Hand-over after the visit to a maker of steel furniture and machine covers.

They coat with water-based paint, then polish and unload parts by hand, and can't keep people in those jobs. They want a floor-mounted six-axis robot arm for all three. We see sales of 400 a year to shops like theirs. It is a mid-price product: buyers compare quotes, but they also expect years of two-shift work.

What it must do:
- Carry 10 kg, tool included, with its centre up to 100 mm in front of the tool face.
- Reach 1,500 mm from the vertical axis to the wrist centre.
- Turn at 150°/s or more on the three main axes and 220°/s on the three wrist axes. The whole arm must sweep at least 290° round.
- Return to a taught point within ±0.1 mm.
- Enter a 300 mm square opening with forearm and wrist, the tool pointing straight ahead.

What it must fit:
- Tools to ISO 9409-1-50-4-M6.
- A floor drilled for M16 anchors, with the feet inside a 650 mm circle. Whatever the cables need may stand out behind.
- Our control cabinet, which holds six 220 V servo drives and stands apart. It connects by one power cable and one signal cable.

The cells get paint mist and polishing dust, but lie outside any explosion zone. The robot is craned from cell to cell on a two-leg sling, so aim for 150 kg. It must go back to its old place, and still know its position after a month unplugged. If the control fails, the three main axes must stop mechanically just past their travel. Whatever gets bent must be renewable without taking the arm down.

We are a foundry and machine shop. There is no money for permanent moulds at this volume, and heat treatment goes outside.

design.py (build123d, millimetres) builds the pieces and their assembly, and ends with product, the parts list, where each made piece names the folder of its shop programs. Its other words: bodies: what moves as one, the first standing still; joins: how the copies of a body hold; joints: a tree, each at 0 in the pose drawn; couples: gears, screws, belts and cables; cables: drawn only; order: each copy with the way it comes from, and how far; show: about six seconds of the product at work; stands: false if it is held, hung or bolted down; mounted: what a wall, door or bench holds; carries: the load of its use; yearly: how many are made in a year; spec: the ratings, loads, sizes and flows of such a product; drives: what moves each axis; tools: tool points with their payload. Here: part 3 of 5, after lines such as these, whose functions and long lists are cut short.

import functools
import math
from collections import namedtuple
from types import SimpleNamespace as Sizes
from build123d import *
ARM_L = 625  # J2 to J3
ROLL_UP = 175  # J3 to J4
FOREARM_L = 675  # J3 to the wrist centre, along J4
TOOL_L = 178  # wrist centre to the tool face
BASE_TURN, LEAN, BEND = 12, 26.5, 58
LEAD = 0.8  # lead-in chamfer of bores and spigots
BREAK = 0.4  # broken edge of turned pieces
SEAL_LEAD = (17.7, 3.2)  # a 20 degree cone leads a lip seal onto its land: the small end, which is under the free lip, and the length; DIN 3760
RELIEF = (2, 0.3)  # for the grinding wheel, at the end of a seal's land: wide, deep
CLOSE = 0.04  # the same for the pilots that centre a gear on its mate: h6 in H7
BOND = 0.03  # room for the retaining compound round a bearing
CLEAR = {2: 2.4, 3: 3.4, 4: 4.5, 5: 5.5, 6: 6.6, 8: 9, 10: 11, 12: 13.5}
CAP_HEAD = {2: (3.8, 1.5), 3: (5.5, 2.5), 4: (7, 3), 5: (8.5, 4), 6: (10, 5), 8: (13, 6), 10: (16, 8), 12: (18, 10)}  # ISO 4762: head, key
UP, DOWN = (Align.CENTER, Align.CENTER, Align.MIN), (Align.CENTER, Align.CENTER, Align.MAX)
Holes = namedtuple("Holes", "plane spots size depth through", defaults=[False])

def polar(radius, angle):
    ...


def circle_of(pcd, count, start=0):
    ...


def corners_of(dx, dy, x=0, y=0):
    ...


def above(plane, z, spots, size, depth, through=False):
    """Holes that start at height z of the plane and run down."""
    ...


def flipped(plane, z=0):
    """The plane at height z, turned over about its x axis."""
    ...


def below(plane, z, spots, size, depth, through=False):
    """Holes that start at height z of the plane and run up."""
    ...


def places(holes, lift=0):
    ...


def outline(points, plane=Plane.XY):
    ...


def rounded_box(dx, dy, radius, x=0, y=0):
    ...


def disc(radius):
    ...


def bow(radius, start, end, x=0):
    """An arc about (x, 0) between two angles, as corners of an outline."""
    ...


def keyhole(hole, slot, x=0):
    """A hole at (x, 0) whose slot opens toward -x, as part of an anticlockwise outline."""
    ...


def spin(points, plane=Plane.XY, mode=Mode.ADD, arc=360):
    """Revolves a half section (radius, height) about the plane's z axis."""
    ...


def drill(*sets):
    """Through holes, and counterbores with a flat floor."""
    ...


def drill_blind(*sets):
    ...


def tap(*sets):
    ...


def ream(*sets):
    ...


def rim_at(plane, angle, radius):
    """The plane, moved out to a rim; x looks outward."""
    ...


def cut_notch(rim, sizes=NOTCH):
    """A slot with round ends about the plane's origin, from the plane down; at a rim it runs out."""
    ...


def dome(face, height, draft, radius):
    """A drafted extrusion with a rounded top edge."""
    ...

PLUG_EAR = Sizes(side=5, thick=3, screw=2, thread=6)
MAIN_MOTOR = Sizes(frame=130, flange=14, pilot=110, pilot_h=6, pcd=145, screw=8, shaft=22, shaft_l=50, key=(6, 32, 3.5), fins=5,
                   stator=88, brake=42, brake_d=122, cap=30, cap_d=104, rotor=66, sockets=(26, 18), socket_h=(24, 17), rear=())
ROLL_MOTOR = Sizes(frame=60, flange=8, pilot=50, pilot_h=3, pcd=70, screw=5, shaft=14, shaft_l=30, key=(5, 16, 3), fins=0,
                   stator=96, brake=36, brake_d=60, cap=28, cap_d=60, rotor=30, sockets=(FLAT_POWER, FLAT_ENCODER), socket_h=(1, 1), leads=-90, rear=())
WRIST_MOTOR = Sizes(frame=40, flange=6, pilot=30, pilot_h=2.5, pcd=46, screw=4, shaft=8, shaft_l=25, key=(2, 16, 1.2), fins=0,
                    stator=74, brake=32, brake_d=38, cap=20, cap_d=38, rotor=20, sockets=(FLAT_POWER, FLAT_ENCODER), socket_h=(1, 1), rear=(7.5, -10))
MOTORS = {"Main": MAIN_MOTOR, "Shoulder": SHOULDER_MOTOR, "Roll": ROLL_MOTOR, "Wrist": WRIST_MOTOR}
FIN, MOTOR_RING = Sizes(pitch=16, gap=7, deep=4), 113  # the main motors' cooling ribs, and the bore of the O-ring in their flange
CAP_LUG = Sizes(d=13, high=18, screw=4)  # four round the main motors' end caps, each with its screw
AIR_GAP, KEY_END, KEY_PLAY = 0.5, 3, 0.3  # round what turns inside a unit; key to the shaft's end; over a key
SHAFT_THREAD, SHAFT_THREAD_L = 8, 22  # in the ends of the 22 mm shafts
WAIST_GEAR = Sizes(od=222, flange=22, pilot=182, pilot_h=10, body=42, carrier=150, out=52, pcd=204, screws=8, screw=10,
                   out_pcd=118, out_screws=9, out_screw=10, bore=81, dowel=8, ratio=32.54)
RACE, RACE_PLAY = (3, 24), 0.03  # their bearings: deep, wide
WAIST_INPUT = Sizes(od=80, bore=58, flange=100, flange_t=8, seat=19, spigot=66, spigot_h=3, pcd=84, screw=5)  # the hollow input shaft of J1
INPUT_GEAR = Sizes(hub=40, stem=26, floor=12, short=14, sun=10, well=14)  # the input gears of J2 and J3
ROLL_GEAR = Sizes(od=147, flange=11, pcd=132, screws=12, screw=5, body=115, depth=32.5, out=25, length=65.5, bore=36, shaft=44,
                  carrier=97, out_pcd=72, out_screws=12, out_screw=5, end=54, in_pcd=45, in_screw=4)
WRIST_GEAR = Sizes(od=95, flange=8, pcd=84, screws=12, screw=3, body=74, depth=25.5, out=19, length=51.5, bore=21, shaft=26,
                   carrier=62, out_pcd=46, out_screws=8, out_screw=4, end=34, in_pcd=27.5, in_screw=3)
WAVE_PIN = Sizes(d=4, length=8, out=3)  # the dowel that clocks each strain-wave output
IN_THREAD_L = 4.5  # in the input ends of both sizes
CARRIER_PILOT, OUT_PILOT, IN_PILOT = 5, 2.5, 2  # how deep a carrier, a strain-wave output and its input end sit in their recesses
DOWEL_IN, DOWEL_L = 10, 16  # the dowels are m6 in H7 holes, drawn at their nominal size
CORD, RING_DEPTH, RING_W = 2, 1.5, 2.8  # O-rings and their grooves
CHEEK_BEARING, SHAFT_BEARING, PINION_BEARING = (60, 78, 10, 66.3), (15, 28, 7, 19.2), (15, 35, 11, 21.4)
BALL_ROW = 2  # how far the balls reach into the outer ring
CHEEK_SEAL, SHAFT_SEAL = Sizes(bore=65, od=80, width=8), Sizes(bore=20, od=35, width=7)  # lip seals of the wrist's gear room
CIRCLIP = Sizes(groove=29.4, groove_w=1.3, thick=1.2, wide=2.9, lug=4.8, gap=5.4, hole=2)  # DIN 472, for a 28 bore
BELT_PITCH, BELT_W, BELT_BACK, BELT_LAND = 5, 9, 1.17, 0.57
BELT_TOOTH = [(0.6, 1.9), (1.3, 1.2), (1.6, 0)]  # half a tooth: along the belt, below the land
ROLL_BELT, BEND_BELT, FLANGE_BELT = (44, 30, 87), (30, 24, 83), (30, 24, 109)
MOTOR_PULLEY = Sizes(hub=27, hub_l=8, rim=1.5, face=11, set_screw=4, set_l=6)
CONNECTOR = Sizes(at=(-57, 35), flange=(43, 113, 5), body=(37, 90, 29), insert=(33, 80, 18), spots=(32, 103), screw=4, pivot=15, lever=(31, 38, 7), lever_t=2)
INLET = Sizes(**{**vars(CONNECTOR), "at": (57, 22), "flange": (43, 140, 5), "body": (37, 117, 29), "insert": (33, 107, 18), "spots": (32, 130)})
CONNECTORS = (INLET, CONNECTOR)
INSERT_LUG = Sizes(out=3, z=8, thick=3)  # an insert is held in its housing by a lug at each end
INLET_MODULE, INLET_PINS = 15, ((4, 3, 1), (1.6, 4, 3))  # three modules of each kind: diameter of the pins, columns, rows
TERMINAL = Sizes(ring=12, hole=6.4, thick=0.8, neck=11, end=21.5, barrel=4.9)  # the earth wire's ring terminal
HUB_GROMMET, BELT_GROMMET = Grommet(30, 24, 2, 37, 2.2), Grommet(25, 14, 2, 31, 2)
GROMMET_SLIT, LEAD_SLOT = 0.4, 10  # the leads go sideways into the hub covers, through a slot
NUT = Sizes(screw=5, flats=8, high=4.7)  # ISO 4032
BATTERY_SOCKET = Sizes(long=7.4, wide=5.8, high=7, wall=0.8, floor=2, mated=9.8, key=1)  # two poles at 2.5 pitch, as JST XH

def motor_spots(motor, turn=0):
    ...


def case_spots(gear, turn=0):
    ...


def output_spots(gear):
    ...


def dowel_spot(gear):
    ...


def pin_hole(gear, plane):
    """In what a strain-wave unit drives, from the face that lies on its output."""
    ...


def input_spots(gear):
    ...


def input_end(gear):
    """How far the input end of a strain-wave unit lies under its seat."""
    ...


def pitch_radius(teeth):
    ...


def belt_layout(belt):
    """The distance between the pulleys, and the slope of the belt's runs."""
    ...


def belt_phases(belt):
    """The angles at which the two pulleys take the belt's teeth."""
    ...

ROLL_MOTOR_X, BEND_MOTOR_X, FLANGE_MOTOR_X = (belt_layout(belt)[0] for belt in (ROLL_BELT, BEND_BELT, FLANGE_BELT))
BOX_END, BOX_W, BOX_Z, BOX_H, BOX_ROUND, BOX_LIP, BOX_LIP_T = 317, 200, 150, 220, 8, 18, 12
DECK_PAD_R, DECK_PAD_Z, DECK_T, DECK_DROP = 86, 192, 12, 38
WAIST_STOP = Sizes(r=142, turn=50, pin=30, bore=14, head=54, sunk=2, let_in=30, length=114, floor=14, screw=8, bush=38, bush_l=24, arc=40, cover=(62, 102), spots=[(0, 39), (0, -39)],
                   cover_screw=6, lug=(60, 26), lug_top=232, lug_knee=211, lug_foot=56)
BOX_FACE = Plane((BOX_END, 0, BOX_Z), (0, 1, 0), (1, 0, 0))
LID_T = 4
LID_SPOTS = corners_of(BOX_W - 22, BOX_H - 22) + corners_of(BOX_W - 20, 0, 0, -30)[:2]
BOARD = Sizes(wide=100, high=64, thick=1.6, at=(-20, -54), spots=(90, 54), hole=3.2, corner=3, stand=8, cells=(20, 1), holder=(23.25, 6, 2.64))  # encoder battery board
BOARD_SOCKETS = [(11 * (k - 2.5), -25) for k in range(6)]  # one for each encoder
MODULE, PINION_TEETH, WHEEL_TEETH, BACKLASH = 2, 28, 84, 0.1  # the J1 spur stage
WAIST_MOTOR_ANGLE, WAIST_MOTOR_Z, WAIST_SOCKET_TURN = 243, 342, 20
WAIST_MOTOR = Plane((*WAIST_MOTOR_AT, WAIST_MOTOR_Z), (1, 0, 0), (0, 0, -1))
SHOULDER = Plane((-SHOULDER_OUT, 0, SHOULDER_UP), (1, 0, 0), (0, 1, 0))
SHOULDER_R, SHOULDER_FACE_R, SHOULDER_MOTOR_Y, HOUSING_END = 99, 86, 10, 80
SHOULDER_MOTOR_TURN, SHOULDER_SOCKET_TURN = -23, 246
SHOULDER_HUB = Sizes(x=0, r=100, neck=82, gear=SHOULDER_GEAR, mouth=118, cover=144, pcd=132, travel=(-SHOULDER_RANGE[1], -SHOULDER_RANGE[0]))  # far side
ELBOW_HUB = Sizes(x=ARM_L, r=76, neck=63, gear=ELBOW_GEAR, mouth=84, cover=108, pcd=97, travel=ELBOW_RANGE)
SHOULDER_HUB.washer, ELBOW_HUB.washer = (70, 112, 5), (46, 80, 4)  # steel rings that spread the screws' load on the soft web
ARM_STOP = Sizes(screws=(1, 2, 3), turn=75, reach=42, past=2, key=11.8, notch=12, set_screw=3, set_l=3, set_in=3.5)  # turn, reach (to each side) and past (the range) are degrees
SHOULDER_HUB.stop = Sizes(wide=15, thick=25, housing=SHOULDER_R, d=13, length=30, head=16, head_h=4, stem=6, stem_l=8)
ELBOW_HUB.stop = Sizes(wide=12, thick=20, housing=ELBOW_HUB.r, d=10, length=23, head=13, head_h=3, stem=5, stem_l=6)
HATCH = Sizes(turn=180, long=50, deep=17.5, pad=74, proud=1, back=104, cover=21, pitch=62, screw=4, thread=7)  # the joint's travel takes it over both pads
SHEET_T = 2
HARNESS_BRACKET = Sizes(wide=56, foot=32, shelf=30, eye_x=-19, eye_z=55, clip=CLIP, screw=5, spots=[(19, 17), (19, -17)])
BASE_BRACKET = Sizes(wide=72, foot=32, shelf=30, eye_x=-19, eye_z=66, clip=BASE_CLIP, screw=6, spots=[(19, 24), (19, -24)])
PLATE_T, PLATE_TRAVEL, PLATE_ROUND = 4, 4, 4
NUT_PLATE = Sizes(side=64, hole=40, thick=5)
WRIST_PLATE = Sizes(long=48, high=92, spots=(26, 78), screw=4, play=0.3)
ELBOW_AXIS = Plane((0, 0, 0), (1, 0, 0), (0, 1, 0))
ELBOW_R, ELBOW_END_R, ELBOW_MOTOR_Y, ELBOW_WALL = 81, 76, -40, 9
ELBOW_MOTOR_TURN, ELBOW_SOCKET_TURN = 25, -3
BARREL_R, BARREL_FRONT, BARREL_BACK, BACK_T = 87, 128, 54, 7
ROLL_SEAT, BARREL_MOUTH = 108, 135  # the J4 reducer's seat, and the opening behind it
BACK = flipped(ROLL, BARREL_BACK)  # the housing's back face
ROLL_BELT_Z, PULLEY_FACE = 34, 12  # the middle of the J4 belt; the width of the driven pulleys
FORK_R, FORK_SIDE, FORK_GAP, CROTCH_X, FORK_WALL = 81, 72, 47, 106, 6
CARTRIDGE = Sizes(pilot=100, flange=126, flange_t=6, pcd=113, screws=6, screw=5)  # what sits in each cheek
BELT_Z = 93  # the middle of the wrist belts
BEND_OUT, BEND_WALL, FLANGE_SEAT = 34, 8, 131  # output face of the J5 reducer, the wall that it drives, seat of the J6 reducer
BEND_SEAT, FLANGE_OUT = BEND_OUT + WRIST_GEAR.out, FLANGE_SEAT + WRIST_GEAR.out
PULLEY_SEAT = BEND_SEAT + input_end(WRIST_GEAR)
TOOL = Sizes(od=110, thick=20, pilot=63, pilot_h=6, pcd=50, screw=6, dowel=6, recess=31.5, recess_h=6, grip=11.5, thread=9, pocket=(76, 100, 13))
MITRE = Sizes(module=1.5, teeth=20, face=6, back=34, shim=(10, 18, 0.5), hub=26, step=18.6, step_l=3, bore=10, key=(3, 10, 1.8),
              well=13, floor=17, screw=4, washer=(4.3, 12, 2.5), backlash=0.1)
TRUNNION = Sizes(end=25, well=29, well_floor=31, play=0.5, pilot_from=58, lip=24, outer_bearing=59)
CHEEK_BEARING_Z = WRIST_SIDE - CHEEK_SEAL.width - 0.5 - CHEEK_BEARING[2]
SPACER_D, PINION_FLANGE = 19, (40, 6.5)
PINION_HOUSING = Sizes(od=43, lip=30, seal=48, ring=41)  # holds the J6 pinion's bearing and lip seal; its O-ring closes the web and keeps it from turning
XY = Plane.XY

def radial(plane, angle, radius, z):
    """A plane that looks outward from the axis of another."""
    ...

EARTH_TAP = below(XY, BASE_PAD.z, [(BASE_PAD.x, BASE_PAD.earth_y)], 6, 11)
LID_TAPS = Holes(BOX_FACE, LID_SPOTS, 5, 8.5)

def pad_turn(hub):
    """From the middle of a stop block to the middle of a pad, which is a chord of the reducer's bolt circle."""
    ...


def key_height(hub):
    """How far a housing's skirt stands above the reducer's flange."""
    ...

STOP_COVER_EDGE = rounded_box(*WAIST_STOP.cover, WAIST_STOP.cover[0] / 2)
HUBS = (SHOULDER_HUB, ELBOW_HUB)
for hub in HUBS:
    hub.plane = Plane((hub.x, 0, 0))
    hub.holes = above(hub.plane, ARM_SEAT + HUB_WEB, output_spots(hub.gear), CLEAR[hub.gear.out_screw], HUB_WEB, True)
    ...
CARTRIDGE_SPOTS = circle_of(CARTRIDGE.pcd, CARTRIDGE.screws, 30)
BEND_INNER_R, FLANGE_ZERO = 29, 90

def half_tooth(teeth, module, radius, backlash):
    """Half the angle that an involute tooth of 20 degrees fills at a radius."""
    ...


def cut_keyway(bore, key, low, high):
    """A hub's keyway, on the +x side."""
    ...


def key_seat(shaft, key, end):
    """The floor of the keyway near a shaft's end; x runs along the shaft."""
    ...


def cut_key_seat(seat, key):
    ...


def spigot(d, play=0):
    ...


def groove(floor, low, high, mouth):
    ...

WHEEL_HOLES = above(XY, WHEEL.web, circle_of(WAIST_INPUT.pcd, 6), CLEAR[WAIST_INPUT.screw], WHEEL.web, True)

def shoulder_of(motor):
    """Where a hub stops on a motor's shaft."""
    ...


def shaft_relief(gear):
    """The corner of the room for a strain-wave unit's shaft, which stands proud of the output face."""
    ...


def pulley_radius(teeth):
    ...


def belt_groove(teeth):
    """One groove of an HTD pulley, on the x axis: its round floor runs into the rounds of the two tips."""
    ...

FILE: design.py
def cut_grooves(teeth, z, face):
    extrude([outline(belt_groove(teeth), XY.offset(z).rotated((0, 0, 360 * k / teeth))) for k in range(teeth)], amount=face, dir=(0, 0, 1), mode=Mode.SUBTRACT)


def driven_pulley(teeth, gear, length, floor):
    """A hollow pulley for the input end of a strain-wave unit, which lies at z = 0."""
    tip, hub, well = pulley_radius(teeth), gear.end / 2 + 3, gear.end / 2 + 0.5
    section = [(gear.bore / 2, 0, -BREAK), (gear.end / 2, 0), (gear.end / 2, -IN_PILOT, -BREAK), (hub, -IN_PILOT, -BREAK), (hub, length - PULLEY_FACE), (tip, length - PULLEY_FACE),
               (tip, length, -BREAK), (well, length, -BREAK), (well, floor), (gear.bore / 2, floor, -BREAK)]
    return Sizes(teeth=teeth, length=length, section=section, holes=above(XY, floor, input_spots(gear), CLEAR[gear.in_screw], floor, True))


ROLL_INPUT_Z = ROLL_SEAT - input_end(ROLL_GEAR)
ROLL_PULLEY = driven_pulley(ROLL_BELT[0], ROLL_GEAR, ROLL_INPUT_Z - ROLL_BELT_Z + PULLEY_FACE / 2, 6)
WRIST_PULLEY = driven_pulley(BEND_BELT[0], WRIST_GEAR, BELT_Z - PULLEY_SEAT + PULLEY_FACE / 2, 6.5)


def toothed_pulley(sizes):
    with BuildPart() as pulley:
        spin(sizes.section)
        drill(sizes.holes)
        cut_grooves(sizes.teeth, sizes.length - PULLEY_FACE, PULLEY_FACE)  # HTD 5M
    return pulley.part


def make_roll_pulley():
    return toothed_pulley(ROLL_PULLEY)


def make_wrist_pulley():
    return toothed_pulley(WRIST_PULLEY)


# What sits in the cheeks: z runs outward from the wrist centre
CARTRIDGE_TOP = FORK_SIDE + CARTRIDGE.flange_t
CARTRIDGE_RIM = [(spigot(CARTRIDGE.pilot), FORK_SIDE), (CARTRIDGE.flange / 2, FORK_SIDE, -BREAK), (CARTRIDGE.flange / 2, CARTRIDGE_TOP, -BREAK)]
CARTRIDGE_HOLES = above(XY, CARTRIDGE_TOP, CARTRIDGE_SPOTS, CLEAR[CARTRIDGE.screw], CARTRIDGE.flange_t, True)
BEND_SEAT_SECTION = [(WRIST_GEAR.body / 2, BEND_SEAT, -LEAD), (spigot(CARTRIDGE.pilot), BEND_SEAT, -LEAD), *CARTRIDGE_RIM, (WRIST_GEAR.body / 2, CARTRIDGE_TOP, -BREAK)]
BEND_CASE_TAPS = below(XY, BEND_SEAT, case_spots(WRIST_GEAR), WRIST_GEAR.screw, 7)


def make_bend_seat():
    with BuildPart() as seat:
        spin(BEND_SEAT_SECTION)
        drill(CARTRIDGE_HOLES)
        tap(BEND_CASE_TAPS)
    return seat.part


CIRCLIP_Z = TRUNNION.outer_bearing + SHAFT_BEARING[2]
SHAFT_SEAL_Z = CARTRIDGE_TOP - LEAD - SHAFT_SEAL.width
CIRCLIP_GROOVE = (CIRCLIP.groove / 2, CIRCLIP_Z, CIRCLIP_Z + CIRCLIP.groove_w)  # DIN 472
TRUNNION_JOURNAL, TRUNNION_SHOULDER = (CHEEK_BEARING[0] - BOND) / 2, CHEEK_BEARING_Z + CHEEK_BEARING[2] + TRUNNION.play  # the J5 reducer alone locates the wrist
TRUNNION_SECTION = [(TRUNNION.lip / 2, TRUNNION.well_floor, -BREAK), (TRUNNION.well / 2, TRUNNION.well_floor), (TRUNNION.well / 2, TRUNNION.end, -BREAK),
                    (TRUNNION_JOURNAL, TRUNNION.end, -LEAD), (TRUNNION_JOURNAL, TRUNNION_SHOULDER), (CHEEK_SEAL.bore / 2, TRUNNION_SHOULDER, -LEAD),
                    (CHEEK_SEAL.bore / 2, TRUNNION.pilot_from, 3), (spigot(CARTRIDGE.pilot), TRUNNION.pilot_from, -LEAD), *CARTRIDGE_RIM,
                    (SHAFT_SEAL.od / 2, CARTRIDGE_TOP, -LEAD), (SHAFT_SEAL.od / 2, SHAFT_SEAL_Z), (SHAFT_BEARING[1] / 2, SHAFT_SEAL_Z, -BREAK),
                    (SHAFT_BEARING[1] / 2, MITRE.back), (TRUNNION.lip / 2, MITRE.back)]


def make_trunnion():
    """Carries the wrist's second bearing outside, and the cross shaft inside, each behind a lip seal."""
    with BuildPart() as trunnion:
        spin(TRUNNION_SECTION)
        groove(*CIRCLIP_GROOVE, SHAFT_BEARING[1] / 2)
        drill(CARTRIDGE_HOLES)
    return trunnion.part


def seal_land(shoulder, end):
    """From a bearing's shoulder up the lead-in and along the land, which is induction hardened and plunge ground."""
    return [(SEAL_LEAD[0] / 2, shoulder), (SHAFT_SEAL.bore / 2, shoulder + SEAL_LEAD[1]), (SHAFT_SEAL.bore / 2, end)]


def land_relief(land):
    r, end = land[-1]
    return r - RELIEF[1], end - RELIEF[0], end


# The shafts of the two mitre gears: z runs outward from the wrist centre
STUB_END, STUB_ROOT = MITRE.floor + 1, MITRE.back + 0.5
STUB = [(0, STUB_END), (MITRE.bore / 2 - 0.01, STUB_END, -BREAK), (MITRE.bore / 2 - 0.01, STUB_ROOT), (SHAFT_BEARING[0] / 2, STUB_ROOT, -BREAK)]
STUB_KEY = key_seat(MITRE.bore, MITRE.key, MITRE.back)
STUB_TAP = below(XY, STUB_END, [(0, 0)], MITRE.screw, 10)
CROSS_FLANGE = CARTRIDGE_TOP + 0.5
CROSS_LAND = seal_land(CIRCLIP_Z, CROSS_FLANGE)
CROSS_SECTION = [*STUB, (SHAFT_BEARING[0] / 2, CIRCLIP_Z), *CROSS_LAND,
                 (spigot(WRIST_GEAR.end), CROSS_FLANGE, -BREAK), (spigot(WRIST_GEAR.end), PULLEY_SEAT, -BREAK), (0, PULLEY_SEAT)]
CROSS_TAPS = above(XY, PULLEY_SEAT, input_spots(WRIST_GEAR), WRIST_GEAR.in_screw, PULLEY_SEAT - CROSS_FLANGE, True)
FLANGE_INPUT_Z = FLANGE_SEAT - input_end(WRIST_GEAR)
PINION_SHOULDER = MITRE.back + PINION_BEARING[2]
PINION_LAND = seal_land(PINION_SHOULDER, FLANGE_INPUT_Z - PINION_FLANGE[1])
PINION_SHAFT_SECTION = [*STUB, (PINION_BEARING[0] / 2, PINION_SHOULDER), *PINION_LAND, (PINION_FLANGE[0] / 2, FLANGE_INPUT_Z - PINION_FLANGE[1], -BREAK),
                        (PINION_FLANGE[0] / 2, FLANGE_INPUT_Z + IN_PILOT, -BREAK), (WRIST_GEAR.end / 2, FLANGE_INPUT_Z + IN_PILOT, -BREAK), (WRIST_GEAR.end / 2, FLANGE_INPUT_Z),
                        (0, FLANGE_INPUT_Z)]
PINION_SHAFT_HOLES = above(XY, FLANGE_INPUT_Z, input_spots(WRIST_GEAR), CLEAR[WRIST_GEAR.in_screw], PINION_FLANGE[1], True)


def make_cross_shaft():
    with BuildPart() as shaft:
        spin(CROSS_SECTION)
        groove(*land_relief(CROSS_LAND), SHAFT_SEAL.od / 2)
        cut_key_seat(STUB_KEY, MITRE.key)  # DIN 6885
        tap(STUB_TAP, CROSS_TAPS)
    return shaft.part


def make_pinion_shaft():
    with BuildPart() as shaft:
        spin(PINION_SHAFT_SECTION)
        groove(*land_relief(PINION_LAND), SHAFT_SEAL.od / 2)
        cut_key_seat(STUB_KEY, MITRE.key)  # DIN 6885
        tap(STUB_TAP)
        drill(PINION_SHAFT_HOLES)
    return shaft.part


HOUSING_R, HOUSING_BORE_R, HOUSING_TOP = spigot(PINION_HOUSING.od, CLOSE), (PINION_BEARING[1] + BOND) / 2, PINION_HOUSING.seal + SHAFT_SEAL.width + LEAD
PINION_HOUSING_SECTION = [(HOUSING_BORE_R, MITRE.back, -BREAK), (HOUSING_R, MITRE.back, -LEAD), (HOUSING_R, HOUSING_TOP, -BREAK), (SHAFT_SEAL.od / 2, HOUSING_TOP, -LEAD),
                          (SHAFT_SEAL.od / 2, PINION_HOUSING.seal), (PINION_HOUSING.lip / 2, PINION_HOUSING.seal), (PINION_HOUSING.lip / 2, PINION_SHOULDER), (HOUSING_BORE_R, PINION_SHOULDER)]
PINION_GROOVE = (PINION_HOUSING.od / 2 - RING_DEPTH, PINION_HOUSING.ring - RING_W / 2, PINION_HOUSING.ring + RING_W / 2)


def make_pinion_housing():
    """Shuts the gear room toward the tool, and draws out with the J6 reducer."""
    with BuildPart() as housing:
        spin(PINION_HOUSING_SECTION)
        groove(*PINION_GROOVE, PINION_HOUSING.od / 2)
    return housing.part


SPACER_BORE, SPACER_FROM = SHAFT_BEARING[0] + 0.25, MITRE.back + SHAFT_BEARING[2]
SPACER_SECTION = [(SPACER_BORE / 2, SPACER_FROM), (SPACER_D / 2, SPACER_FROM, -BREAK), (SPACER_D / 2, TRUNNION.outer_bearing, -BREAK), (SPACER_BORE / 2, TRUNNION.outer_bearing)]


def make_bearing_spacer():
    with BuildPart() as spacer:
        spin(SPACER_SECTION)
    return spacer.part


# The tool flange: z = 0 is the output face of the J6 reducer
TOOL_FACE = TOOL_L - FLANGE_OUT
TOOL_DISC = TOOL_FACE - TOOL.pilot_h
TOOL_BACK = TOOL_DISC - TOOL.thick
TOOL_SECTION = [(0, shaft_relief(WRIST_GEAR)[1]), shaft_relief(WRIST_GEAR), (shaft_relief(WRIST_GEAR)[0], 0, -BREAK), (WRIST_GEAR.carrier / 2, 0),
                (WRIST_GEAR.carrier / 2, -OUT_PILOT, -BREAK), (TOOL.pocket[0] / 2, -OUT_PILOT, -BREAK), (TOOL.pocket[0] / 2, TOOL_BACK), (TOOL.od / 2, TOOL_BACK, -LEAD),
                (TOOL.od / 2, TOOL_DISC, -2 * LEAD), (TOOL.pilot / 2, TOOL_DISC), (TOOL.pilot / 2, TOOL_FACE, -LEAD), (TOOL.recess / 2, TOOL_FACE, -LEAD),
                (TOOL.recess / 2, TOOL_FACE - TOOL.recess_h), (0, TOOL_FACE - TOOL.recess_h)]
TOOL_POCKET = (TOOL.pocket[0] / 2, TOOL_BACK, TOOL_BACK + TOOL.pocket[2], TOOL.pocket[1] / 2)
TOOL_SEATS = above(XY, TOOL_FACE, output_spots(WRIST_GEAR), 7.5, TOOL_FACE - TOOL.grip)
TOOL_HOLES = above(XY, TOOL.grip, output_spots(WRIST_GEAR), CLEAR[WRIST_GEAR.out_screw], TOOL.grip, True)
TOOL_TAPS = above(XY, TOOL_FACE, circle_of(TOOL.pcd, 4, 45), TOOL.screw, TOOL.thread)

TOOL_DOWEL = above(XY, TOOL_FACE, [(TOOL.pcd / 2, 0)], TOOL.dowel, TOOL.recess_h)
TOOL_PIN_HOLE = pin_hole(WRIST_GEAR, flipped(XY))
TOOL_NOTCH = rim_at(flipped(XY, TOOL_BACK), -FLANGE_ZERO, TOOL.od / 2)


def make_tool_flange():
    with BuildPart() as flange:
        spin(TOOL_SECTION)
        groove(*TOOL_POCKET)
        drill(TOOL_SEATS, TOOL_HOLES)
        tap(TOOL_TAPS)
        ream(TOOL_DOWEL, TOOL_PIN_HOLE)
        cut_notch(TOOL_NOTCH)
    return flange.part


# ---- Laser-cut pieces: an outline, windows (x, y, long, wide, corner) and tapped holes ----
def flat(edge, thick, windows, taps=()):
    return Sizes(edge=edge, thick=thick, windows=windows, taps=taps)


def round_windows(spots, d):
    return [(x, y, d, d, d / 2) for x, y in spots]


def cut_flat(sizes):
    with BuildPart() as plate:
        with BuildSketch():
            add(outline(sizes.edge))
            add([outline(rounded_box(dx, dy, corner, x, y)) for x, y, dx, dy, corner in sizes.windows], mode=Mode.SUBTRACT)
        extrude(amount=sizes.thick)
        if sizes.taps:
            tap(*sizes.taps)
    return plate.part


def hub_cover(hub):
    mouth = 180 - math.degrees(math.asin(LEAD_SLOT / hub.cover))
    return flat(bow(hub.cover / 2, -mouth, mouth) + keyhole(HUB_GROMMET.hole, LEAD_SLOT), SHEET_T, round_windows(hub.cover_taps.spots, CLEAR[4]))


def hub_washer(hub):
    bore, outside, thick = hub.washer
    return flat(disc(outside / 2), thick, round_windows(hub.holes.spots, hub.holes.size) + round_windows([(0, 0)], bore))


BOARD_SPOTS = corners_of(*BOARD.spots, *BOARD.at)
CONNECTOR_TAPS = above(XY, LID_T, [spot for sizes in CONNECTORS for spot in corners_of(*sizes.spots, *sizes.at)], CONNECTOR.screw, LID_T, True)
LID = flat(rounded_box(BOX_W, BOX_H, BOX_ROUND), LID_T, round_windows(LID_SPOTS, CLEAR[LID_TAPS.size]) + round_windows(BOARD_SPOTS, CLEAR[3])
           + [(*sizes.at, sizes.insert[0] + 2, sizes.insert[1] + 2, 2) for sizes in CONNECTORS], [CONNECTOR_TAPS])
SHOULDER_COVER, ELBOW_COVER = (hub_cover(hub) for hub in HUBS)
SHOULDER_WASHER, ELBOW_WASHER = (hub_washer(hub) for hub in HUBS)
STOP_COVER = flat(STOP_COVER_EDGE, LID_T, round_windows(WAIST_STOP.spots, CLEAR[WAIST_STOP.cover_screw]) + round_windows([(0, 0)], CLEAR[WAIST_STOP.screw]))
STOP_HATCH = flat(rounded_box(HATCH.pad, HATCH.cover, PLATE_ROUND), SHEET_T, round_windows(SHOULDER_HUB.hatch_taps.spots, CLEAR[HATCH.screw]))
ROLL_MOTOR_TAPS, WRIST_MOTOR_TAPS = (below(XY, 0, motor_spots(motor), motor.screw, t, True) for motor, t in ((ROLL_MOTOR, NUT_PLATE.thick), (WRIST_MOTOR, PLATE_T)))
ROLL_PLATE = flat(rounded_box(NUT_PLATE.side, NUT_PLATE.side, PLATE_ROUND), NUT_PLATE.thick, round_windows([(0, 0)], NUT_PLATE.hole), [ROLL_MOTOR_TAPS])
MOTOR_PLATE = flat(rounded_box(WRIST_PLATE.long, WRIST_PLATE.high, PLATE_ROUND), PLATE_T, round_windows([(0, 0)], WRIST_MOTOR.pilot + WRIST_PLATE.play)
                   + [(*spot, CLEAR[4] + PLATE_TRAVEL, CLEAR[4], CLEAR[4] / 2) for spot in corners_of(*WRIST_PLATE.spots)], [WRIST_MOTOR_TAPS])


def make_connector_plate():
    return cut_flat(LID)


def make_shoulder_cover():
    return cut_flat(SHOULDER_COVER)


def make_elbow_cover():
    return cut_flat(ELBOW_COVER)


def make_shoulder_washer():
    return cut_flat(SHOULDER_WASHER)


def make_elbow_washer():
    return cut_flat(ELBOW_WASHER)


def make_stop_cover():
    return cut_flat(STOP_COVER)


def make_stop_hatch():
    return cut_flat(STOP_HATCH)


def make_nut_plate():
    return cut_flat(ROLL_PLATE)


def make_motor_plate():
    """Slides on its slots to tighten a wrist belt."""
    return cut_flat(MOTOR_PLATE)


def stop_edge(hub, stock=0):
    """A sector of a ring on the reducer's bolt circle. Its ends stand square to the pads, and each has a key that reaches into the housing's skirt.
    The ends and the keys' flanks are milled; stock: what the blank has on them."""
    outer, inner, tip = (hub.gear.pcd + hub.stop.wide) / 2, (hub.gear.pcd - hub.stop.wide) / 2, hub.stop.housing - 1
    angle = lambda r, back=0: pad_turn(hub) - math.degrees(math.asin((hub.stop.length / 2 + back) / r))
    flank, end = ARM_STOP.key + stock, -stock
    key = lambda way: [polar(tip, way * angle(tip, back)) for back in (flank, end)]
    return key(-1)[::-1] + bow(outer, -angle(outer, flank), angle(outer, flank)) + key(1) + bow(inner, angle(inner, end), -angle(inner, end))


def stop_step(hub):
    """The radius outside which the keys are milled down to the end of the housing."""
    return (hub.gear.pcd + hub.stop.wide) / 2 + 0.2


def stop_holes(hub):
    spots = [case_spots(hub.gear, -ARM_STOP.turn)[k] for k in ARM_STOP.screws]
    return above(XY, hub.stop.thick, spots, CLEAR[hub.gear.screw], hub.stop.thick, True)


def stem_holes(hub):
    """In the block's two ends, so high that the pads clear the heads of the case screws."""
    high = key_height(hub) + hub.stop.head / 2 + 0.5
    return [Holes(Plane((*polar(hub.gear.pcd / 2, way * ARM_STOP.reach), high), (0, 0, 1), (*polar(1, way * (pad_turn(hub) + 90)), 0)), [(0, 0)], hub.stop.stem, hub.stop.stem_l + 1)
            for way in (1, -1)]


def stem_taps(hub):
    """For the set screws: from the block's outside to the middle of each stem."""
    outward = [Vector(polar(1, way * pad_turn(hub))) for way in (1, -1)]
    return [Holes(Plane(stem.plane.offset(-ARM_STOP.set_in).origin + out * hub.stop.wide / 2, (0, 0, 1), out), [(0, 0)], ARM_STOP.set_screw, hub.stop.wide / 2, True)
            for stem, out in zip(stem_holes(hub), outward)]


def stop_block(hub):
    with BuildPart() as block:
        extrude(outline(stop_edge(hub)), amount=hub.stop.thick)
        spin([(stop_step(hub), key_height(hub)), (hub.r, key_height(hub)), (hub.r, hub.stop.thick), (stop_step(hub), hub.stop.thick)], mode=Mode.SUBTRACT)
        drill(stop_holes(hub))
        drill_blind(*stem_holes(hub))
        tap(*stem_taps(hub))
    return block.part


def make_shoulder_stop():
    return stop_block(SHOULDER_HUB)


def make_elbow_stop():
    return stop_block(ELBOW_HUB)


def clip_middle(clip):
    """How far the bundle's middle lies over the clip's seat."""
    return clip.bundle / 2 + clip.liner + clip.band


def shelf_hole(sizes):
    """For the screw of a bracket's clip, in the clip's own frame."""
    return Holes(Plane((sizes.eye_x, 0, sizes.eye_z - clip_middle(sizes.clip)), (0, 1, 0), (0, 0, 1)), [(sizes.clip.screw_y, 0)], CLEAR[NUT.screw], SHEET_T)


def angle_bracket(sizes):
    """A foot, an upright, and a shelf for the clip that ends a twisting run."""
    top, bend = shelf_hole(sizes).plane.origin.Z, SHEET_T
    with BuildPart() as bracket:
        side = [(sizes.foot, 0), (sizes.foot, SHEET_T), (0, SHEET_T, bend), (0, top, bend + SHEET_T), (-sizes.shelf, top), (-sizes.shelf, top - SHEET_T),
                (-SHEET_T, top - SHEET_T, bend), (-SHEET_T, 0, bend + SHEET_T)]
        extrude(outline(side, Plane.XZ), amount=sizes.wide / 2, both=True)
        ends = bracket.edges().filter_by(Axis.Z).group_by(Axis.X)
        fillet(ends[0] + ends[-1], PLATE_ROUND)
        drill(shelf_hole(sizes), above(XY, SHEET_T, sizes.spots, CLEAR[sizes.screw], SHEET_T))
    return bracket.part


def make_base_bracket():
    return angle_bracket(BASE_BRACKET)


def make_harness_bracket():
    return angle_bracket(HARNESS_BRACKET)


def make_battery_board():
    """Two lithium cells keep the six absolute encoders counting while the supply is off."""
    along, across, hole = BOARD.holder  # the two fixing holes of an AA holder
    windows = round_windows(corners_of(*BOARD.spots), BOARD.hole) + round_windows([(way * along, y - way * across) for y in BOARD.cells for way in (1, -1)], hole)
    return cut_flat(flat(rounded_box(BOARD.wide, BOARD.high, BOARD.corner), BOARD.thick, windows))


# ---- Bought pieces ----
@functools.cache
def make_cap_screw(size, length):
    head, key = CAP_HEAD[size]
    with BuildPart() as screw:
        spin([(0, -length), (size / 2, -length, -min(0.12 * size, 0.6)), (size / 2, 0), (head / 2, 0), (head / 2, size, -0.09 * size), (0, size)])
        with BuildSketch(XY.offset(size)):
            RegularPolygon(key / 2, 6, major_radius=False)
        extrude(amount=-0.55 * size, mode=Mode.SUBTRACT)
    return screw.part


@functools.cache
def make_washer_screw(size, length, washer):
    """A cap screw with its captive washer; z = 0 is the washer's underside."""
    with BuildPart() as screw:
        with Locations((0, 0, washer[1])):
            add(make_cap_screw(size, length))
        Cylinder(washer[0] / 2, washer[1], align=UP)
    return screw.part


@functools.cache
def make_headless_screw(size, length, key):
    """Set screws and taper plugs."""
    with BuildPart() as screw:
        spin([(0, -length), (size / 2, -length, -min(0.12 * size, 0.48)), (size / 2, 0), (0, 0)])
        with BuildSketch():
            RegularPolygon(key / 2, 6, major_radius=False)
        extrude(amount=-0.4 * length, mode=Mode.SUBTRACT)
    return screw.part


@functools.cache
def make_ring(bore, outside, high, edge=0):
    """Washers, bushes and the rings of bearings."""
    with BuildPart() as ring:
        spin([(*corner, -edge) for corner in corners_of((outside - bore) / 2, high, (outside + bore) / 4, high / 2)])
    return ring.part


def ball_row(bearing, play=0):
    """The balls, which lock a bearing's rings together, are drawn as a collar on the inner one."""
    return corners_of(2 * (BALL_ROW + play), bearing[2] / 2 + 2 * play, bearing[3] / 2, bearing[2] / 2)


def make_inner_ring(bearing, balls=False):
    with BuildPart() as ring:
        add(make_ring(bearing[0], bearing[3], bearing[2], 0.3))
        if balls:
            spin(ball_row(bearing))
    return ring.part


def make_outer_ring(bearing, balls=False):
    with BuildPart() as ring:
        add(make_ring(bearing[3], bearing[1], bearing[2], 0.3))
        if balls:
            spin(ball_row(bearing, RACE_PLAY), mode=Mode.SUBTRACT)
    return ring.part


def make_dowel(d, length=DOWEL_L):
    with BuildPart() as dowel:
        spin([(0, 0), (d / 2, 0, -d / 10), (d / 2, length, -d / 10), (0, length)])
    return dowel.part


def make_key(key):
    with BuildPart() as bar:
        extrude(outline(rounded_box(key[1], key[0], key[0] / 2)), amount=key[0])
    return bar.part


def make_o_ring(bore):
    with BuildPart() as ring:
        Torus((bore + CORD) / 2, CORD / 2)
    return ring.part


def make_lip_seal(sizes):
    """Its open side, at z = 0, faces the grease."""
    # as sold, the shell is 0.3 over its bore and the lip 1.5 under its shaft; drawn as fitted
    shaft, bore, w = sizes.bore / 2, sizes.od / 2, sizes.width
    shell = bore - (bore - shaft) / 4
    with BuildPart() as seal:
        spin([(bore, w, -0.8), (bore, 0, -0.8), (shell, 0), (shell, w - 2.2), (shaft + 2.4, w - 2.2), (shaft + 2.4, 3.6), (shaft + 3.2, 2.6), (shaft + 2.4, 0.4), (shaft + 1.8, 0.4),
              (shaft, 2.2), (shaft + 1.6, w - 2.2), (shaft + 1.8, w)])
    return seal.part


def make_circlip():
    outer, lug = CIRCLIP.groove / 2, CIRCLIP.gap / 2 + CIRCLIP.hole
    with BuildPart() as ring:
        with BuildSketch():
            Circle(outer)
            with Locations((0, -0.2 * CIRCLIP.wide)):
                Circle(outer - 0.8 * CIRCLIP.wide, mode=Mode.SUBTRACT)
            with Locations(*[(side * lug, 2.9 - math.sqrt(outer ** 2 - lug ** 2)) for side in (1, -1)]):
                Circle(CIRCLIP.hole)
                Circle(CIRCLIP.hole / 2, mode=Mode.SUBTRACT)
            Rectangle(CIRCLIP.gap - 0.2, outer, align=(Align.CENTER, Align.MAX), mode=Mode.SUBTRACT)
        extrude(amount=CIRCLIP.thick)
    return ring.part


@functools.cache
def make_grommet(sizes):
    """The panel's face lies at z = 0."""
    bore, hole, lip, t, panel = sizes.bore / 2, sizes.hole / 2, sizes.od / 2, sizes.flange, sizes.panel
    with BuildPart() as grommet:
        spin([(bore, t, 0.4), (lip, t, 0.8), (lip, 0), (hole, 0), (hole, -panel), (lip, -panel), (lip, -panel - t, 0.8), (bore, -panel - t, 0.4)])
        Box(sizes.od, GROMMET_SLIT, sizes.od, align=(Align.MIN, Align.CENTER, Align.CENTER), mode=Mode.SUBTRACT)
    return grommet.part


def make_nut():
    with BuildPart() as nut:
        with BuildSketch():
            RegularPolygon(NUT.flats / 2, 6, major_radius=False)
            Circle(NUT.screw / 2, mode=Mode.SUBTRACT)
        extrude(amount=NUT.high)
    return nut.part


def battery_nose():
    """One corner is cut off, so that the plug goes in one way only."""
    first, *others = corners_of(*[side - 2 * BATTERY_SOCKET.wall for side in (BATTERY_SOCKET.long, BATTERY_SOCKET.wide)])
    return outline([(*first, -BATTERY_SOCKET.key), *others], XY.offset(BATTERY_SOCKET.floor))


def make_battery_socket():
    with BuildPart() as socket:
        Box(BATTERY_SOCKET.long, BATTERY_SOCKET.wide, BATTERY_SOCKET.high, align=UP)
        extrude(battery_nose(), amount=BATTERY_SOCKET.high, mode=Mode.SUBTRACT)
    return socket.part


def make_battery_plug():
    with BuildPart() as plug:
        extrude(battery_nose(), amount=BATTERY_SOCKET.mated - BATTERY_SOCKET.floor)
        extrude(outline(corners_of(BATTERY_SOCKET.long, BATTERY_SOCKET.wide), XY.offset(BATTERY_SOCKET.mated)), amount=-BATTERY_SOCKET.wall)
    return plug.part


def make_clip_band(clip):
    """The lower leg lies on z = 0 and the bundle runs along y."""
    r, bend = clip.bundle / 2 + clip.liner + clip.band / 2, clip.liner + clip.band / 2
    loop, leg = r + clip.band / 2, 1.5 * clip.band + clip.gap
    fall = math.degrees(math.asin((loop - leg - bend) / (r + bend)))
    knee = polar(r + bend, fall)[0]
    with BuildPart() as band:
        with BuildLine(Plane.XZ) as path:
            Line((clip.end, clip.band / 2), (0, clip.band / 2))
            CenterArc((0, loop), r, -90, -270 - fall)
            CenterArc((knee, leg + bend), bend, 180 - fall, 90 + fall)
            Line((knee, leg), (clip.end, leg))
        with BuildSketch(Plane((clip.end, 0, clip.band / 2), (0, 1, 0), (-1, 0, 0))):
            Rectangle(clip.wide, clip.band)
        sweep(path=path.line)
        drill(above(XY, 2 * leg, [(clip.screw_y, 0)], clip.hole, 2 * leg))
    return band.part


def make_clip_liner(clip):
    r = clip.bundle / 2
    with BuildPart() as liner:
        with BuildSketch(Plane.YZ):
            with Locations((0, clip.band + clip.liner / 2)):
                Rectangle(clip.wide, clip.liner)
        revolve(axis=Axis((0, 0, r + clip.liner + clip.band), (0, 1, 0)), revolution_arc=clip.arc)
    return liner.part


STANDOFF_TAP = above(XY, BOARD.stand, [(0, 0)], 3, BOARD.stand, True)


def make_standoff():
    with BuildPart() as standoff:
        with BuildSketch():
            RegularPolygon(CAP_HEAD[3][0] / 2, 6, major_radius=False)
        extrude(amount=BOARD.stand)
        drill(STANDOFF_TAP)
    return standoff.part


def make_ring_terminal():
    with BuildPart() as terminal:
        extrude(outline(rounded_box(TERMINAL.neck + 1, TERMINAL.barrel - 1.5, 0, (TERMINAL.neck + 1) / 2)), amount=TERMINAL.thick)
        Cylinder(TERMINAL.ring / 2, TERMINAL.thick, align=UP)
        with Locations(Plane.YZ.shift_origin((0, 0, TERMINAL.barrel / 2)).offset(TERMINAL.neck)):
            Cylinder(TERMINAL.barrel / 2, TERMINAL.end - TERMINAL.neck, align=UP)
        Cylinder(TERMINAL.hole / 2, TERMINAL.thick, align=UP, mode=Mode.SUBTRACT)
    return terminal.part


def insert_lugs(sizes):
    return outline(rounded_box(sizes.insert[0], sizes.insert[1] + 2 * INSERT_LUG.out, 1), XY.offset(INSERT_LUG.z))


def make_connector_housing(sizes):
    (wide, long, high), (out, up, bar) = sizes.body, sizes.lever
    with BuildPart() as housing:
        extrude(outline(rounded_box(*sizes.flange[:2], 4)), amount=sizes.flange[2])
        extrude(outline(rounded_box(wide, long, 4)), amount=high)
        extrude(outline(rounded_box(*sizes.insert[:2], 1)), amount=high, mode=Mode.SUBTRACT)
        extrude(insert_lugs(sizes), amount=INSERT_LUG.thick, mode=Mode.SUBTRACT)
        drill(above(XY, sizes.flange[2], corners_of(*sizes.spots), CLEAR[sizes.screw], sizes.flange[2]))
        arm = [(bar, sizes.pivot - bar, 5), (bar, sizes.pivot + bar, 5), (bar - out, up + bar / 2), (-out - bar / 2, up + bar / 2, 3), (-out - bar / 2, sizes.pivot - bar, 16)]
        for y in (long / 2, -long / 2 - sizes.lever_t):  # the locking lever, standing open
            extrude(outline(arm, Plane.XZ.offset(-y)), amount=sizes.lever_t, dir=(0, 1, 0))
        with Locations((-out + 1, 0, up - 1)):
            Cylinder(bar / 2, long, rotation=(90, 0, 0))
    return housing.part


def make_connector_insert():
    wide, long, deep = CONNECTOR.insert
    with BuildPart() as insert:
        extrude(outline(rounded_box(wide, long, 1), XY.offset(-deep)), amount=deep + CONNECTOR.body[2] - 4)
        extrude(insert_lugs(CONNECTOR), amount=INSERT_LUG.thick)
        drill(above(XY, CONNECTOR.body[2] - 4, [(8 * u - 12, 7 * v - 31.5) for u in range(4) for v in range(10)], 2.5, 8))
    return insert.part


def make_inlet_insert():
    (wide, long, deep), floor = INLET.insert, INLET.body[2] - 14
    with BuildPart() as insert:
        extrude(outline(rounded_box(wide, long, 1), XY.offset(-deep)), amount=deep + floor)
        extrude(insert_lugs(INLET), amount=INSERT_LUG.thick)
        with BuildSketch(XY.offset(floor)):
            for side, (d, columns, rows) in zip((-1, 1), INLET_PINS):
                with Locations(*[(0, side * (k + 0.5) * INLET_MODULE) for k in range(3)]):
                    with GridLocations(wide / (columns + 1), 4, columns, rows):
                        Circle(d / 2)
        extrude(amount=10)
    return insert.part


# Servo motors
def rotor_section(motor, gap=0):
    """What turns inside a motor: shaft, magnets, brake disc and encoder disc."""
    journal, magnets, end = motor.shaft / 2 + 1.5 + gap, motor.rotor / 2 + gap, motor.stator + motor.brake
    discs = [(motor.flange + 6, motor.stator - 10, magnets), (motor.stator, motor.stator + 5, magnets), (end, end + 3, 0.8 * magnets)]
    steps = [point for a, b, r in discs for point in ((journal, gap - a), (r, gap - a), (r, -b - gap), (journal, -b - gap))]
    return [(0, shoulder_of(motor)), (journal, shoulder_of(motor)), *steps[:-1], (0, steps[-1][1])]


def sockets_of(motor):
    """The tops of the power and encoder sockets; x looks toward the flange, or across the motor where the plugs are flat."""
    if motor.rear:
        return [Plane((0, y, -motor.stator - motor.brake - motor.cap - high), (1, 0, 0), (0, 0, -1)) for y, high in zip(motor.rear, motor.socket_h)]
    tops = ((motor.brake_d / 2, motor.stator + motor.brake / 2), (motor.cap_d / 2, motor.stator + motor.brake + motor.cap / 2))
    return [rim_at(Plane((0, r + high, -z), (0, 0, 1), (0, 1, 0)), 0 if motor.fins else motor.leads, 0) for (r, z), high in zip(tops, motor.socket_h)]


def socket_thread(d):
    return min(d / 3, 3 + (d - 10) / 3)


def ear_taps(plug, plane):
    return Holes(plane, corners_of(plug.long - PLUG_EAR.side, plug.wide - PLUG_EAR.side)[::2], PLUG_EAR.screw, PLUG_EAR.thread)


def socket_nose(plug, play=0):
    """One corner is cut off, so that the plug goes on one way only."""
    first, *others = corners_of(plug.nose[0] + play, plug.nose[1] + play)
    return [(*first, -2), *others]


def add_socket(motor, k):
    socket, top = motor.sockets[k], sockets_of(motor)[k]
    if motor.fins:  # the round sockets stand on square pads
        with Locations(top):
            Cylinder(socket / 2, motor.socket_h[0] + 3, align=DOWN)
        extrude(outline(rounded_box(socket + 6, socket + 6, 3), top.offset(-socket / 2 - 2)), amount=-motor.socket_h[0] / 2 - 3)
    else:
        extrude(outline(rounded_box(socket.long, socket.wide, 1), top), amount=-PLUG_EAR.thread - 2)
        extrude(outline(socket_nose(socket), top), amount=socket.nose[2])
        drill(ear_taps(socket, top))


def shaft_tap(motor):
    return above(XY, motor.shaft_l, [(0, 0)], SHAFT_THREAD, SHAFT_THREAD_L)


def motor_section(motor):
    """A square with room for the screws at its corners; the main motors have cooling ribs."""
    notch = motor.frame - motor.pcd / math.sqrt(2) + CAP_HEAD[motor.screw][0] + 2
    with BuildSketch() as section:
        Rectangle(motor.frame - 1, motor.frame - 1)
        with Locations(*corners_of(motor.frame, motor.frame)):
            RectangleRounded(notch, notch, CAP_HEAD[motor.screw][0] / 2 + 1, mode=Mode.SUBTRACT)
        for k in range(motor.fins):
            with PolarLocations(motor.frame / 2, 4):
                with Locations((0, FIN.pitch * (k - (motor.fins - 1) / 2))):
                    Rectangle(2 * FIN.deep, FIN.gap, mode=Mode.SUBTRACT)
    return section.sketch.face()


def add_tail(motor, d, start, length):
    """The housing of a brake or an encoder: round on the main motors, square like the stator on the small ones."""
    if motor.fins:
        spin([(0, 0), (d / 2, 0), (d / 2, -length, d / 30), (0, -length)], XY.offset(-start))
    else:
        add(dome(flipped(XY, -start) * motor_section(motor), length, 0, 0.5))


@functools.cache
def make_stator(name):
    motor = MOTORS[name]
    with BuildPart() as stator:
        extrude(XY.offset(-motor.flange) * motor_section(motor), amount=motor.flange - motor.stator)
        extrude(outline(rounded_box(motor.frame, motor.frame, motor.frame / 13)), amount=-motor.flange)
        spin([(0, 0), (spigot(motor.pilot, CLOSE), 0), (spigot(motor.pilot, CLOSE), motor.pilot_h, -BREAK), (0, motor.pilot_h)])
        spin(rotor_section(motor, AIR_GAP), mode=Mode.SUBTRACT)
        drill(Holes(XY, motor_spots(motor), CLEAR[motor.screw], motor.flange))
        if motor.fins:
            face_groove(MOTOR_RING, 0)
    return stator.part


def face_groove(bore, z):
    groove((bore + CORD - RING_W) / 2, z - RING_DEPTH, z, (bore + CORD + RING_W) / 2)


@functools.cache
def make_rotor(name):
    motor = MOTORS[name]
    with BuildPart() as rotor:
        spin([(0, motor.shaft_l), (motor.shaft / 2, motor.shaft_l, -LEAD), (motor.shaft / 2, shoulder_of(motor)), *rotor_section(motor)[1:]])
        cut_key_seat(key_seat(motor.shaft, motor.key, motor.shaft_l), motor.key)
        if motor.fins:
            drill(shaft_tap(motor))
    return rotor.part


@functools.cache
def make_brake(name):
    motor = MOTORS[name]
    with BuildPart() as brake:
        add_tail(motor, motor.brake_d, motor.stator, motor.brake)
        if not motor.rear:
            add_socket(motor, 0)
        spin(rotor_section(motor, AIR_GAP), mode=Mode.SUBTRACT)
    return brake.part


@functools.cache
def make_encoder(name):
    motor = MOTORS[name]
    with BuildPart() as encoder:
        add_tail(motor, motor.cap_d, motor.stator + motor.brake, motor.cap)
        if motor.fins:
            with Locations(flipped(XY, -motor.stator - motor.brake)):
                with PolarLocations(motor.cap_d / 2 + 1, 4, 45):
                    Cylinder(CAP_LUG.d / 2, CAP_LUG.high, align=UP)
                    with Locations((2, 0, CAP_LUG.high)):
                        add(make_cap_screw(CAP_LUG.screw, CAP_LUG.high - 2))
        if motor.rear:
            add_socket(motor, 0)
        add_socket(motor, 1)
        spin(rotor_section(motor, AIR_GAP), mode=Mode.SUBTRACT)
    return encoder.part


def outlet_of(plug):
    """Where the cable leaves a flat plug, or an angle plug of that diameter."""
    x, z = (plug.long / 2 + plug.gland[1], plug.high / 2) if isinstance(plug, Sizes) else (1.4 * plug, plug / 2)
    return Plane((x, 0, z), (0, 1, 0), (1, 0, 0))


def make_flat_plug(sizes):
    """z = 0 is the top of the socket's pad."""
    ears = ear_taps(sizes, XY.offset(PLUG_EAR.thick))
    with BuildPart() as plug:
        add(dome(outline(rounded_box(sizes.long, sizes.wide, 2)), sizes.high, 0, 1))
        with Locations(outlet_of(sizes)):
            Cylinder(sizes.gland[0] / 2, sizes.gland[1] + 2, align=DOWN)
        extrude(outline(socket_nose(sizes, 0.2)), amount=sizes.nose[2] + 0.2, mode=Mode.SUBTRACT)
        extrude([outline(rounded_box(PLUG_EAR.side + 0.4, PLUG_EAR.side + 0.4, 0, *spot), ears.plane) for spot in ears.spots], amount=sizes.high, mode=Mode.SUBTRACT)
        drill(ears._replace(size=CLEAR[ears.size]))
    return plug.part


@functools.cache
def make_angle_plug(d):
    """A keyed plug with a coupling nut; z = 0 is the socket's top."""
    with BuildPart() as plug:
        spin([(d / 2, -socket_thread(d)), (0.62 * d, -socket_thread(d), -BREAK), (0.62 * d, 0.1 * d, -BREAK), (d / 2, 0.1 * d), (d / 2, d, d / 4), (0, d), (0, 0), (d / 2, 0)])
        spin([(0, 0), (0.38 * d, 0, -BREAK), (0.38 * d, -0.4 * d), (0.33 * d, -0.4 * d), (0.33 * d, -1.4 * d), (0, -1.4 * d)], outlet_of(d))
    return plug.part


# Reducers: case, carrier and input
def case_holes(gear):
    return above(XY, gear.flange, case_spots(gear), CLEAR[gear.screw], gear.flange, True)


def output_taps(gear):
    return above(XY, gear.out, output_spots(gear), gear.out_screw, (2.2 if hasattr(gear, "dowel") else 1.5) * gear.out_screw)


def input_taps(gear):
    return below(XY, -input_end(gear), input_spots(gear), gear.in_screw, IN_THREAD_L)


def case_ring(gear):
    return gear.pilot - 2 * RING_DEPTH


def carrier_ring(gear):
    return gear.bore + 5


def race(d, play=0):
    """A pair of bearings inside a cycloidal unit, drawn as a collar on the inner part."""
    return corners_of(2 * (RACE[0] + play), RACE[1] + 2 * play, d / 2, RACE[1] / 2 + 2)


def make_cycloid_case(gear):
    inner, body, pilot = gear.carrier / 2 + AIR_GAP, gear.pilot / 2 - 1, spigot(gear.pilot) if gear is WAIST_GEAR else spigot(gear.pilot, CLOSE)
    with BuildPart() as case:
        spin([(inner, -gear.pilot_h), (pilot, -gear.pilot_h, -LEAD), (pilot, 0), (gear.od / 2, 0, -BREAK), (gear.od / 2, gear.flange, -LEAD),
              (body, gear.flange), (body, gear.body, -LEAD), (inner, gear.body)])
        spin(race(gear.carrier, RACE_PLAY), mode=Mode.SUBTRACT)
        groove(case_ring(gear) / 2, -(gear.pilot_h + RING_W) / 2, -(gear.pilot_h - RING_W) / 2, gear.pilot / 2)
        drill(case_holes(gear))
    return case.part


def make_cycloid_carrier(gear):
    with BuildPart() as carrier:
        spin([(gear.bore / 2, -gear.pilot_h), (spigot(gear.carrier), -gear.pilot_h, -LEAD), (spigot(gear.carrier), gear.out, -LEAD), (gear.bore / 2, gear.out)])
        spin(race(gear.carrier))
        face_groove(carrier_ring(gear), gear.out)
        if gear is WAIST_GEAR:
            spin(race(WAIST_INPUT.od, RACE_PLAY), mode=Mode.SUBTRACT)
        drill(output_taps(gear), above(XY, gear.out, dowel_spot(gear), gear.dowel, DOWEL_IN))
    return carrier.part


WAIST_INPUT_TAPS = below(XY, -WAIST_INPUT.seat, WHEEL_HOLES.spots, WAIST_INPUT.screw, WAIST_INPUT.flange_t, True)


def make_waist_input():
    shaft, seat = WAIST_INPUT, -WAIST_INPUT.seat
    with BuildPart() as centre:
        spin([(shaft.bore / 2, seat - shaft.spigot_h), (spigot(shaft.spigot, CLOSE), seat - shaft.spigot_h, -BREAK), (spigot(shaft.spigot, CLOSE), seat), (shaft.flange / 2, seat),
              (shaft.flange / 2, seat + shaft.flange_t), (shaft.od / 2, seat + shaft.flange_t), (shaft.od / 2, WAIST_GEAR.body), (shaft.bore / 2, WAIST_GEAR.body)])
        spin(race(shaft.od))
        drill(WAIST_INPUT_TAPS)
    return centre.part


def make_input_gear(end):
    """Sits on a main motor's shaft; the sun gear at its end is drawn without teeth."""
    gear, low, floor = INPUT_GEAR, shoulder_of(MAIN_MOTOR), MAIN_MOTOR.shaft_l + 1
    neck = [(gear.hub / 2, floor + gear.floor), (gear.stem / 2, floor + gear.floor), (gear.stem / 2, end - gear.sun), (gear.hub / 2, end - gear.sun)]
    with BuildPart() as shaft:
        spin([(MAIN_MOTOR.shaft / 2, low, -BREAK), (gear.hub / 2, low, -LEAD), *neck, (gear.hub / 2, end, -LEAD), (gear.well / 2, end), (gear.well / 2, floor + gear.floor),
              (CLEAR[SHAFT_THREAD] / 2, floor + gear.floor), (CLEAR[SHAFT_THREAD] / 2, floor), (MAIN_MOTOR.shaft / 2, floor)])
        cut_keyway(MAIN_MOTOR.shaft, MAIN_MOTOR.key, low, floor)
    return shaft.part


def make_wave_housing(gear):
    top, shaft, rollers = gear.out - OUT_PILOT - 0.5, gear.shaft / 2 + AIR_GAP, gear.carrier / 2 + AIR_GAP
    with BuildPart() as housing:
        spin([(shaft, -gear.depth), (spigot(gear.body), -gear.depth, -LEAD), (spigot(gear.body), 0), (gear.od / 2, 0), (gear.od / 2, gear.flange, -BREAK), (gear.body / 2, gear.flange),
              (gear.body / 2, top, -LEAD), (rollers, top), (rollers, 2), (shaft, 2)])
        drill(case_holes(gear))
    return housing.part


def make_wave_output(gear):
    with BuildPart() as output:
        spin([(gear.shaft / 2 + AIR_GAP, 2 + AIR_GAP), (spigot(gear.carrier), 2 + AIR_GAP), (spigot(gear.carrier), gear.out, -BREAK), (gear.shaft / 2 + AIR_GAP, gear.out)])
        drill(output_taps(gear), pin_hole(gear, XY.offset(gear.out))._replace(depth=WAVE_PIN.length - WAVE_PIN.out))
    return output.part


def make_wave_input(gear):
    low, step = -input_end(gear), -gear.depth - AIR_GAP
    with BuildPart() as shaft:
        spin([(gear.bore / 2, low), (spigot(gear.end), low, -BREAK), (spigot(gear.end), step), (gear.shaft / 2, step), (gear.shaft / 2, low + gear.length, -BREAK), (gear.bore / 2, low + gear.length)])
        drill(input_taps(gear))
    return shaft.part


@functools.cache
def make_mitre_gear():
    """The cones meet at the origin; a gap between two teeth lies on the x axis."""
    m, cone = MITRE.module, MITRE.module * MITRE.teeth / math.sqrt(2)
    toe, heel, end = 1 - MITRE.face / cone, cone / math.sqrt(2), MITRE.back - MITRE.shim[2]
    back = lambda out, scale=1: (scale * (heel + out / math.sqrt(2)), scale * (heel - out / math.sqrt(2)))  # on the back cone

    def gap(scale):
        sides = [polar(r, 180 * m / (2 * cone) - half_tooth(2 * cone / m, m, r, MITRE.backlash)) for r in (cone - 1.25 * m, cone, cone + 1.2 * m)]
        one, other = ([Vector(back(u - cone, scale)[0], way * scale * v, back(u - cone, scale)[1]) for u, v in sides] for way in (1, -1))
        return Wire([Edge.make_three_point_arc(*one), Edge.make_line(one[-1], other[-1]), Edge.make_three_point_arc(*other[::-1]), Edge.make_line(other[0], one[0])])

    with BuildPart() as gear:
        spin([(MITRE.bore / 2, MITRE.floor), (MITRE.well / 2, MITRE.floor), (MITRE.well / 2, back(-2 * m, toe)[1]), back(-2 * m, toe), back(m, toe), back(m),
              back((MITRE.hub / 2 - heel) * math.sqrt(2)), (MITRE.hub / 2, end - MITRE.step_l, -BREAK), (MITRE.step / 2, end - MITRE.step_l), (MITRE.step / 2, end),
              (MITRE.bore / 2, end, -BREAK)])
        cut_keyway(MITRE.bore, MITRE.key, MITRE.floor, end)
        cutter = Solid.make_loft([gap(toe - 0.05), gap(1.05)], ruled=True)
        add([Rot(0, 0, 360 * k / MITRE.teeth) * cutter for k in range(MITRE.teeth)], mode=Mode.SUBTRACT)
    return gear.part


def pulley_from(motor_z, belt_z):
    """Where a motor's pulley begins, from the motor's flange."""
    return abs(belt_z - motor_z) - MOTOR_PULLEY.face / 2 - MOTOR_PULLEY.rim - MOTOR_PULLEY.hub_l


def set_screw_tap(motor):
    return Holes(radial(XY, 90, MOTOR_PULLEY.hub / 2, MOTOR_PULLEY.hub_l / 2), [(0, 0)], MOTOR_PULLEY.set_screw, (MOTOR_PULLEY.hub - motor.shaft) / 2 + 1)


def make_motor_pulley(teeth, motor):
    p, r = MOTOR_PULLEY, pulley_radius(teeth)
    low, high = p.hub_l + p.rim, p.hub_l + p.rim + p.face
    with BuildPart() as pulley:
        spin([(motor.shaft / 2, 0, -BREAK), (p.hub / 2, 0, -BREAK), (p.hub / 2, p.hub_l), (r + 3, p.hub_l), (r + 3, low), (r, low), (r, high), (r + 3, high), (r + 3, high + p.rim),
              (motor.shaft / 2, high + p.rim)])
        cut_keyway(motor.shaft, motor.key, 0, high + p.rim)
        cut_grooves(teeth, low, p.face)
        drill(set_screw_tap(motor))
    return pulley.part


def make_belt(belt):
    """The driven pulley lies at the origin and the motor's on the x axis."""
    centres, slope = belt_layout(belt)
    (r1, r2), square, run = (pitch_radius(teeth) for teeth in belt[:2]), 90 - math.degrees(slope), centres * math.cos(slope)
    wrap1, wrap2, motor = r1 * math.radians(360 - 2 * square), r2 * math.radians(2 * square), Vector(centres, 0)

    def point(s, out):
        """So far along the pitch line, and so far outside it."""
        if s <= wrap1:
            return Vector(polar(r1 + out, square + math.degrees(s / r1)))
        if s <= wrap1 + run:
            return Vector(polar(r1 + out, -square)) + Vector(polar(s - wrap1, 90 - square))
        if s <= wrap1 + run + wrap2:
            return motor + Vector(polar(r2 + out, math.degrees((s - wrap1 - run) / r2) - square))
        return motor + Vector(polar(r2 + out, square)) + Vector(polar(s - wrap1 - run - wrap2, 90 + square))

    tooth = [(-u, v) for u, v in BELT_TOOTH[::-1]] + BELT_TOOTH
    a, b, c, d, e, f = (point(s, BELT_BACK) for s in (0, wrap1 / 2, wrap1, wrap1 + run, wrap1 + run + wrap2 / 2, wrap1 + run + wrap2))
    back = Wire([Edge.make_three_point_arc(a, b, c), Edge.make_line(c, d), Edge.make_three_point_arc(d, e, f), Edge.make_line(f, a)])
    inside = Wire.make_polygon([point((k + 0.5) * BELT_PITCH + u, -BELT_LAND - v) for k in range(belt[2]) for u, v in tooth])
    with BuildPart() as band:
        extrude(XY.offset(-BELT_W / 2) * Face(back, [inside]), amount=BELT_W, dir=(0, 0, 1))
    return band.part


SHOULDER_AT = SHOULDER.origin
ELBOW_AT = SHOULDER_AT + Vector(0, 0, ARM_L).rotate(Axis.Y, LEAN)
WRIST_AT = ELBOW_AT + Vector(-FOREARM_L, 0, ROLL_UP)
BASE, TURRET, ELBOW = Rot(0, 0, BASE_TURN), Location(), Pos(ELBOW_AT)
ARM = SHOULDER.location * Rot(0, 0, LEAN - 90)

FAR = Plane(WRIST_AT, (1, 0, 0), (0, 1, 0)).location  # the forearm, and its two sides
NEAR = FAR * Rot(180, 0, 0)
WRIST = Pos(WRIST_AT) * Rot(0, -90 - BEND, 0)


def up(z, turn=0, x=0):
    return Location((x, 0, z), (0, 0, turn))


def down(z, x=0):
    return Pos(x, 0, z) * Rot(180, 0, 0)


def motor_at(kind, at, spin=0, clock=0, outlets=(0, 0)):
    """A motor in its place: how far its shaft, its sockets and its two plugs are turned."""
    motor, back = MOTORS[kind], at * Rot(0, 0, clock)
    shaft = at * Rot(0, 0, spin)
    return Sizes(kind=kind, at=at, shaft=shaft, back=back, key=shaft * key_seat(motor.shaft, motor.key, motor.shaft_l).location, sizes=motor,
                 plugs=[back * socket.location * Rot(0, 0, turn) for socket, turn in zip(sockets_of(motor), outlets)])


ROLL_PHASE, BEND_PHASE, FLANGE_PHASE = (belt_phases(belt) for belt in (ROLL_BELT, BEND_BELT, FLANGE_BELT))
J1 = motor_at("Main", WAIST_MOTOR.location, 180 - WAIST_MOTOR_ANGLE + 180 / PINION_TEETH, WAIST_SOCKET_TURN, (90, 90))
J2 = motor_at("Shoulder", SHOULDER.location * up(SHOULDER_MOTOR_Y, SHOULDER_MOTOR_TURN), 0, SHOULDER_SOCKET_TURN, (-20, -60))
J3 = motor_at("Main", ELBOW * ELBOW_AXIS.location * up(ELBOW_MOTOR_Y, ELBOW_MOTOR_TURN), 0, ELBOW_SOCKET_TURN, (30, 60))
BELT_BOX = ELBOW * BACK.location
J4 = motor_at("Roll", BELT_BOX * up(-BACK_T, x=ROLL_MOTOR_X), ROLL_PHASE[1])
J5 = motor_at("Wrist", FAR * up(FORK_SIDE, x=BEND_MOTOR_X), BEND_PHASE[1], 90)
J6 = motor_at("Wrist", NEAR * up(FORK_SIDE, x=FLANGE_MOTOR_X), FLANGE_PHASE[1], 180)

LID_AT = BASE * BOX_FACE.location
CONNECTOR_PLACES = [LID_AT * Pos(*sizes.at, LID_T) for sizes in CONNECTORS]
BOARD_AT = LID_AT * Pos(*BOARD.at) * down(-BOARD.stand)
SLEEVE_AT, EARTH_AT = BASE * up(DECK_PAD_Z), BASE * places(EARTH_TAP)[0]
SOCKET_PLACES = [BOARD_AT * Pos(*spot, BOARD.thick) for spot in BOARD_SOCKETS]
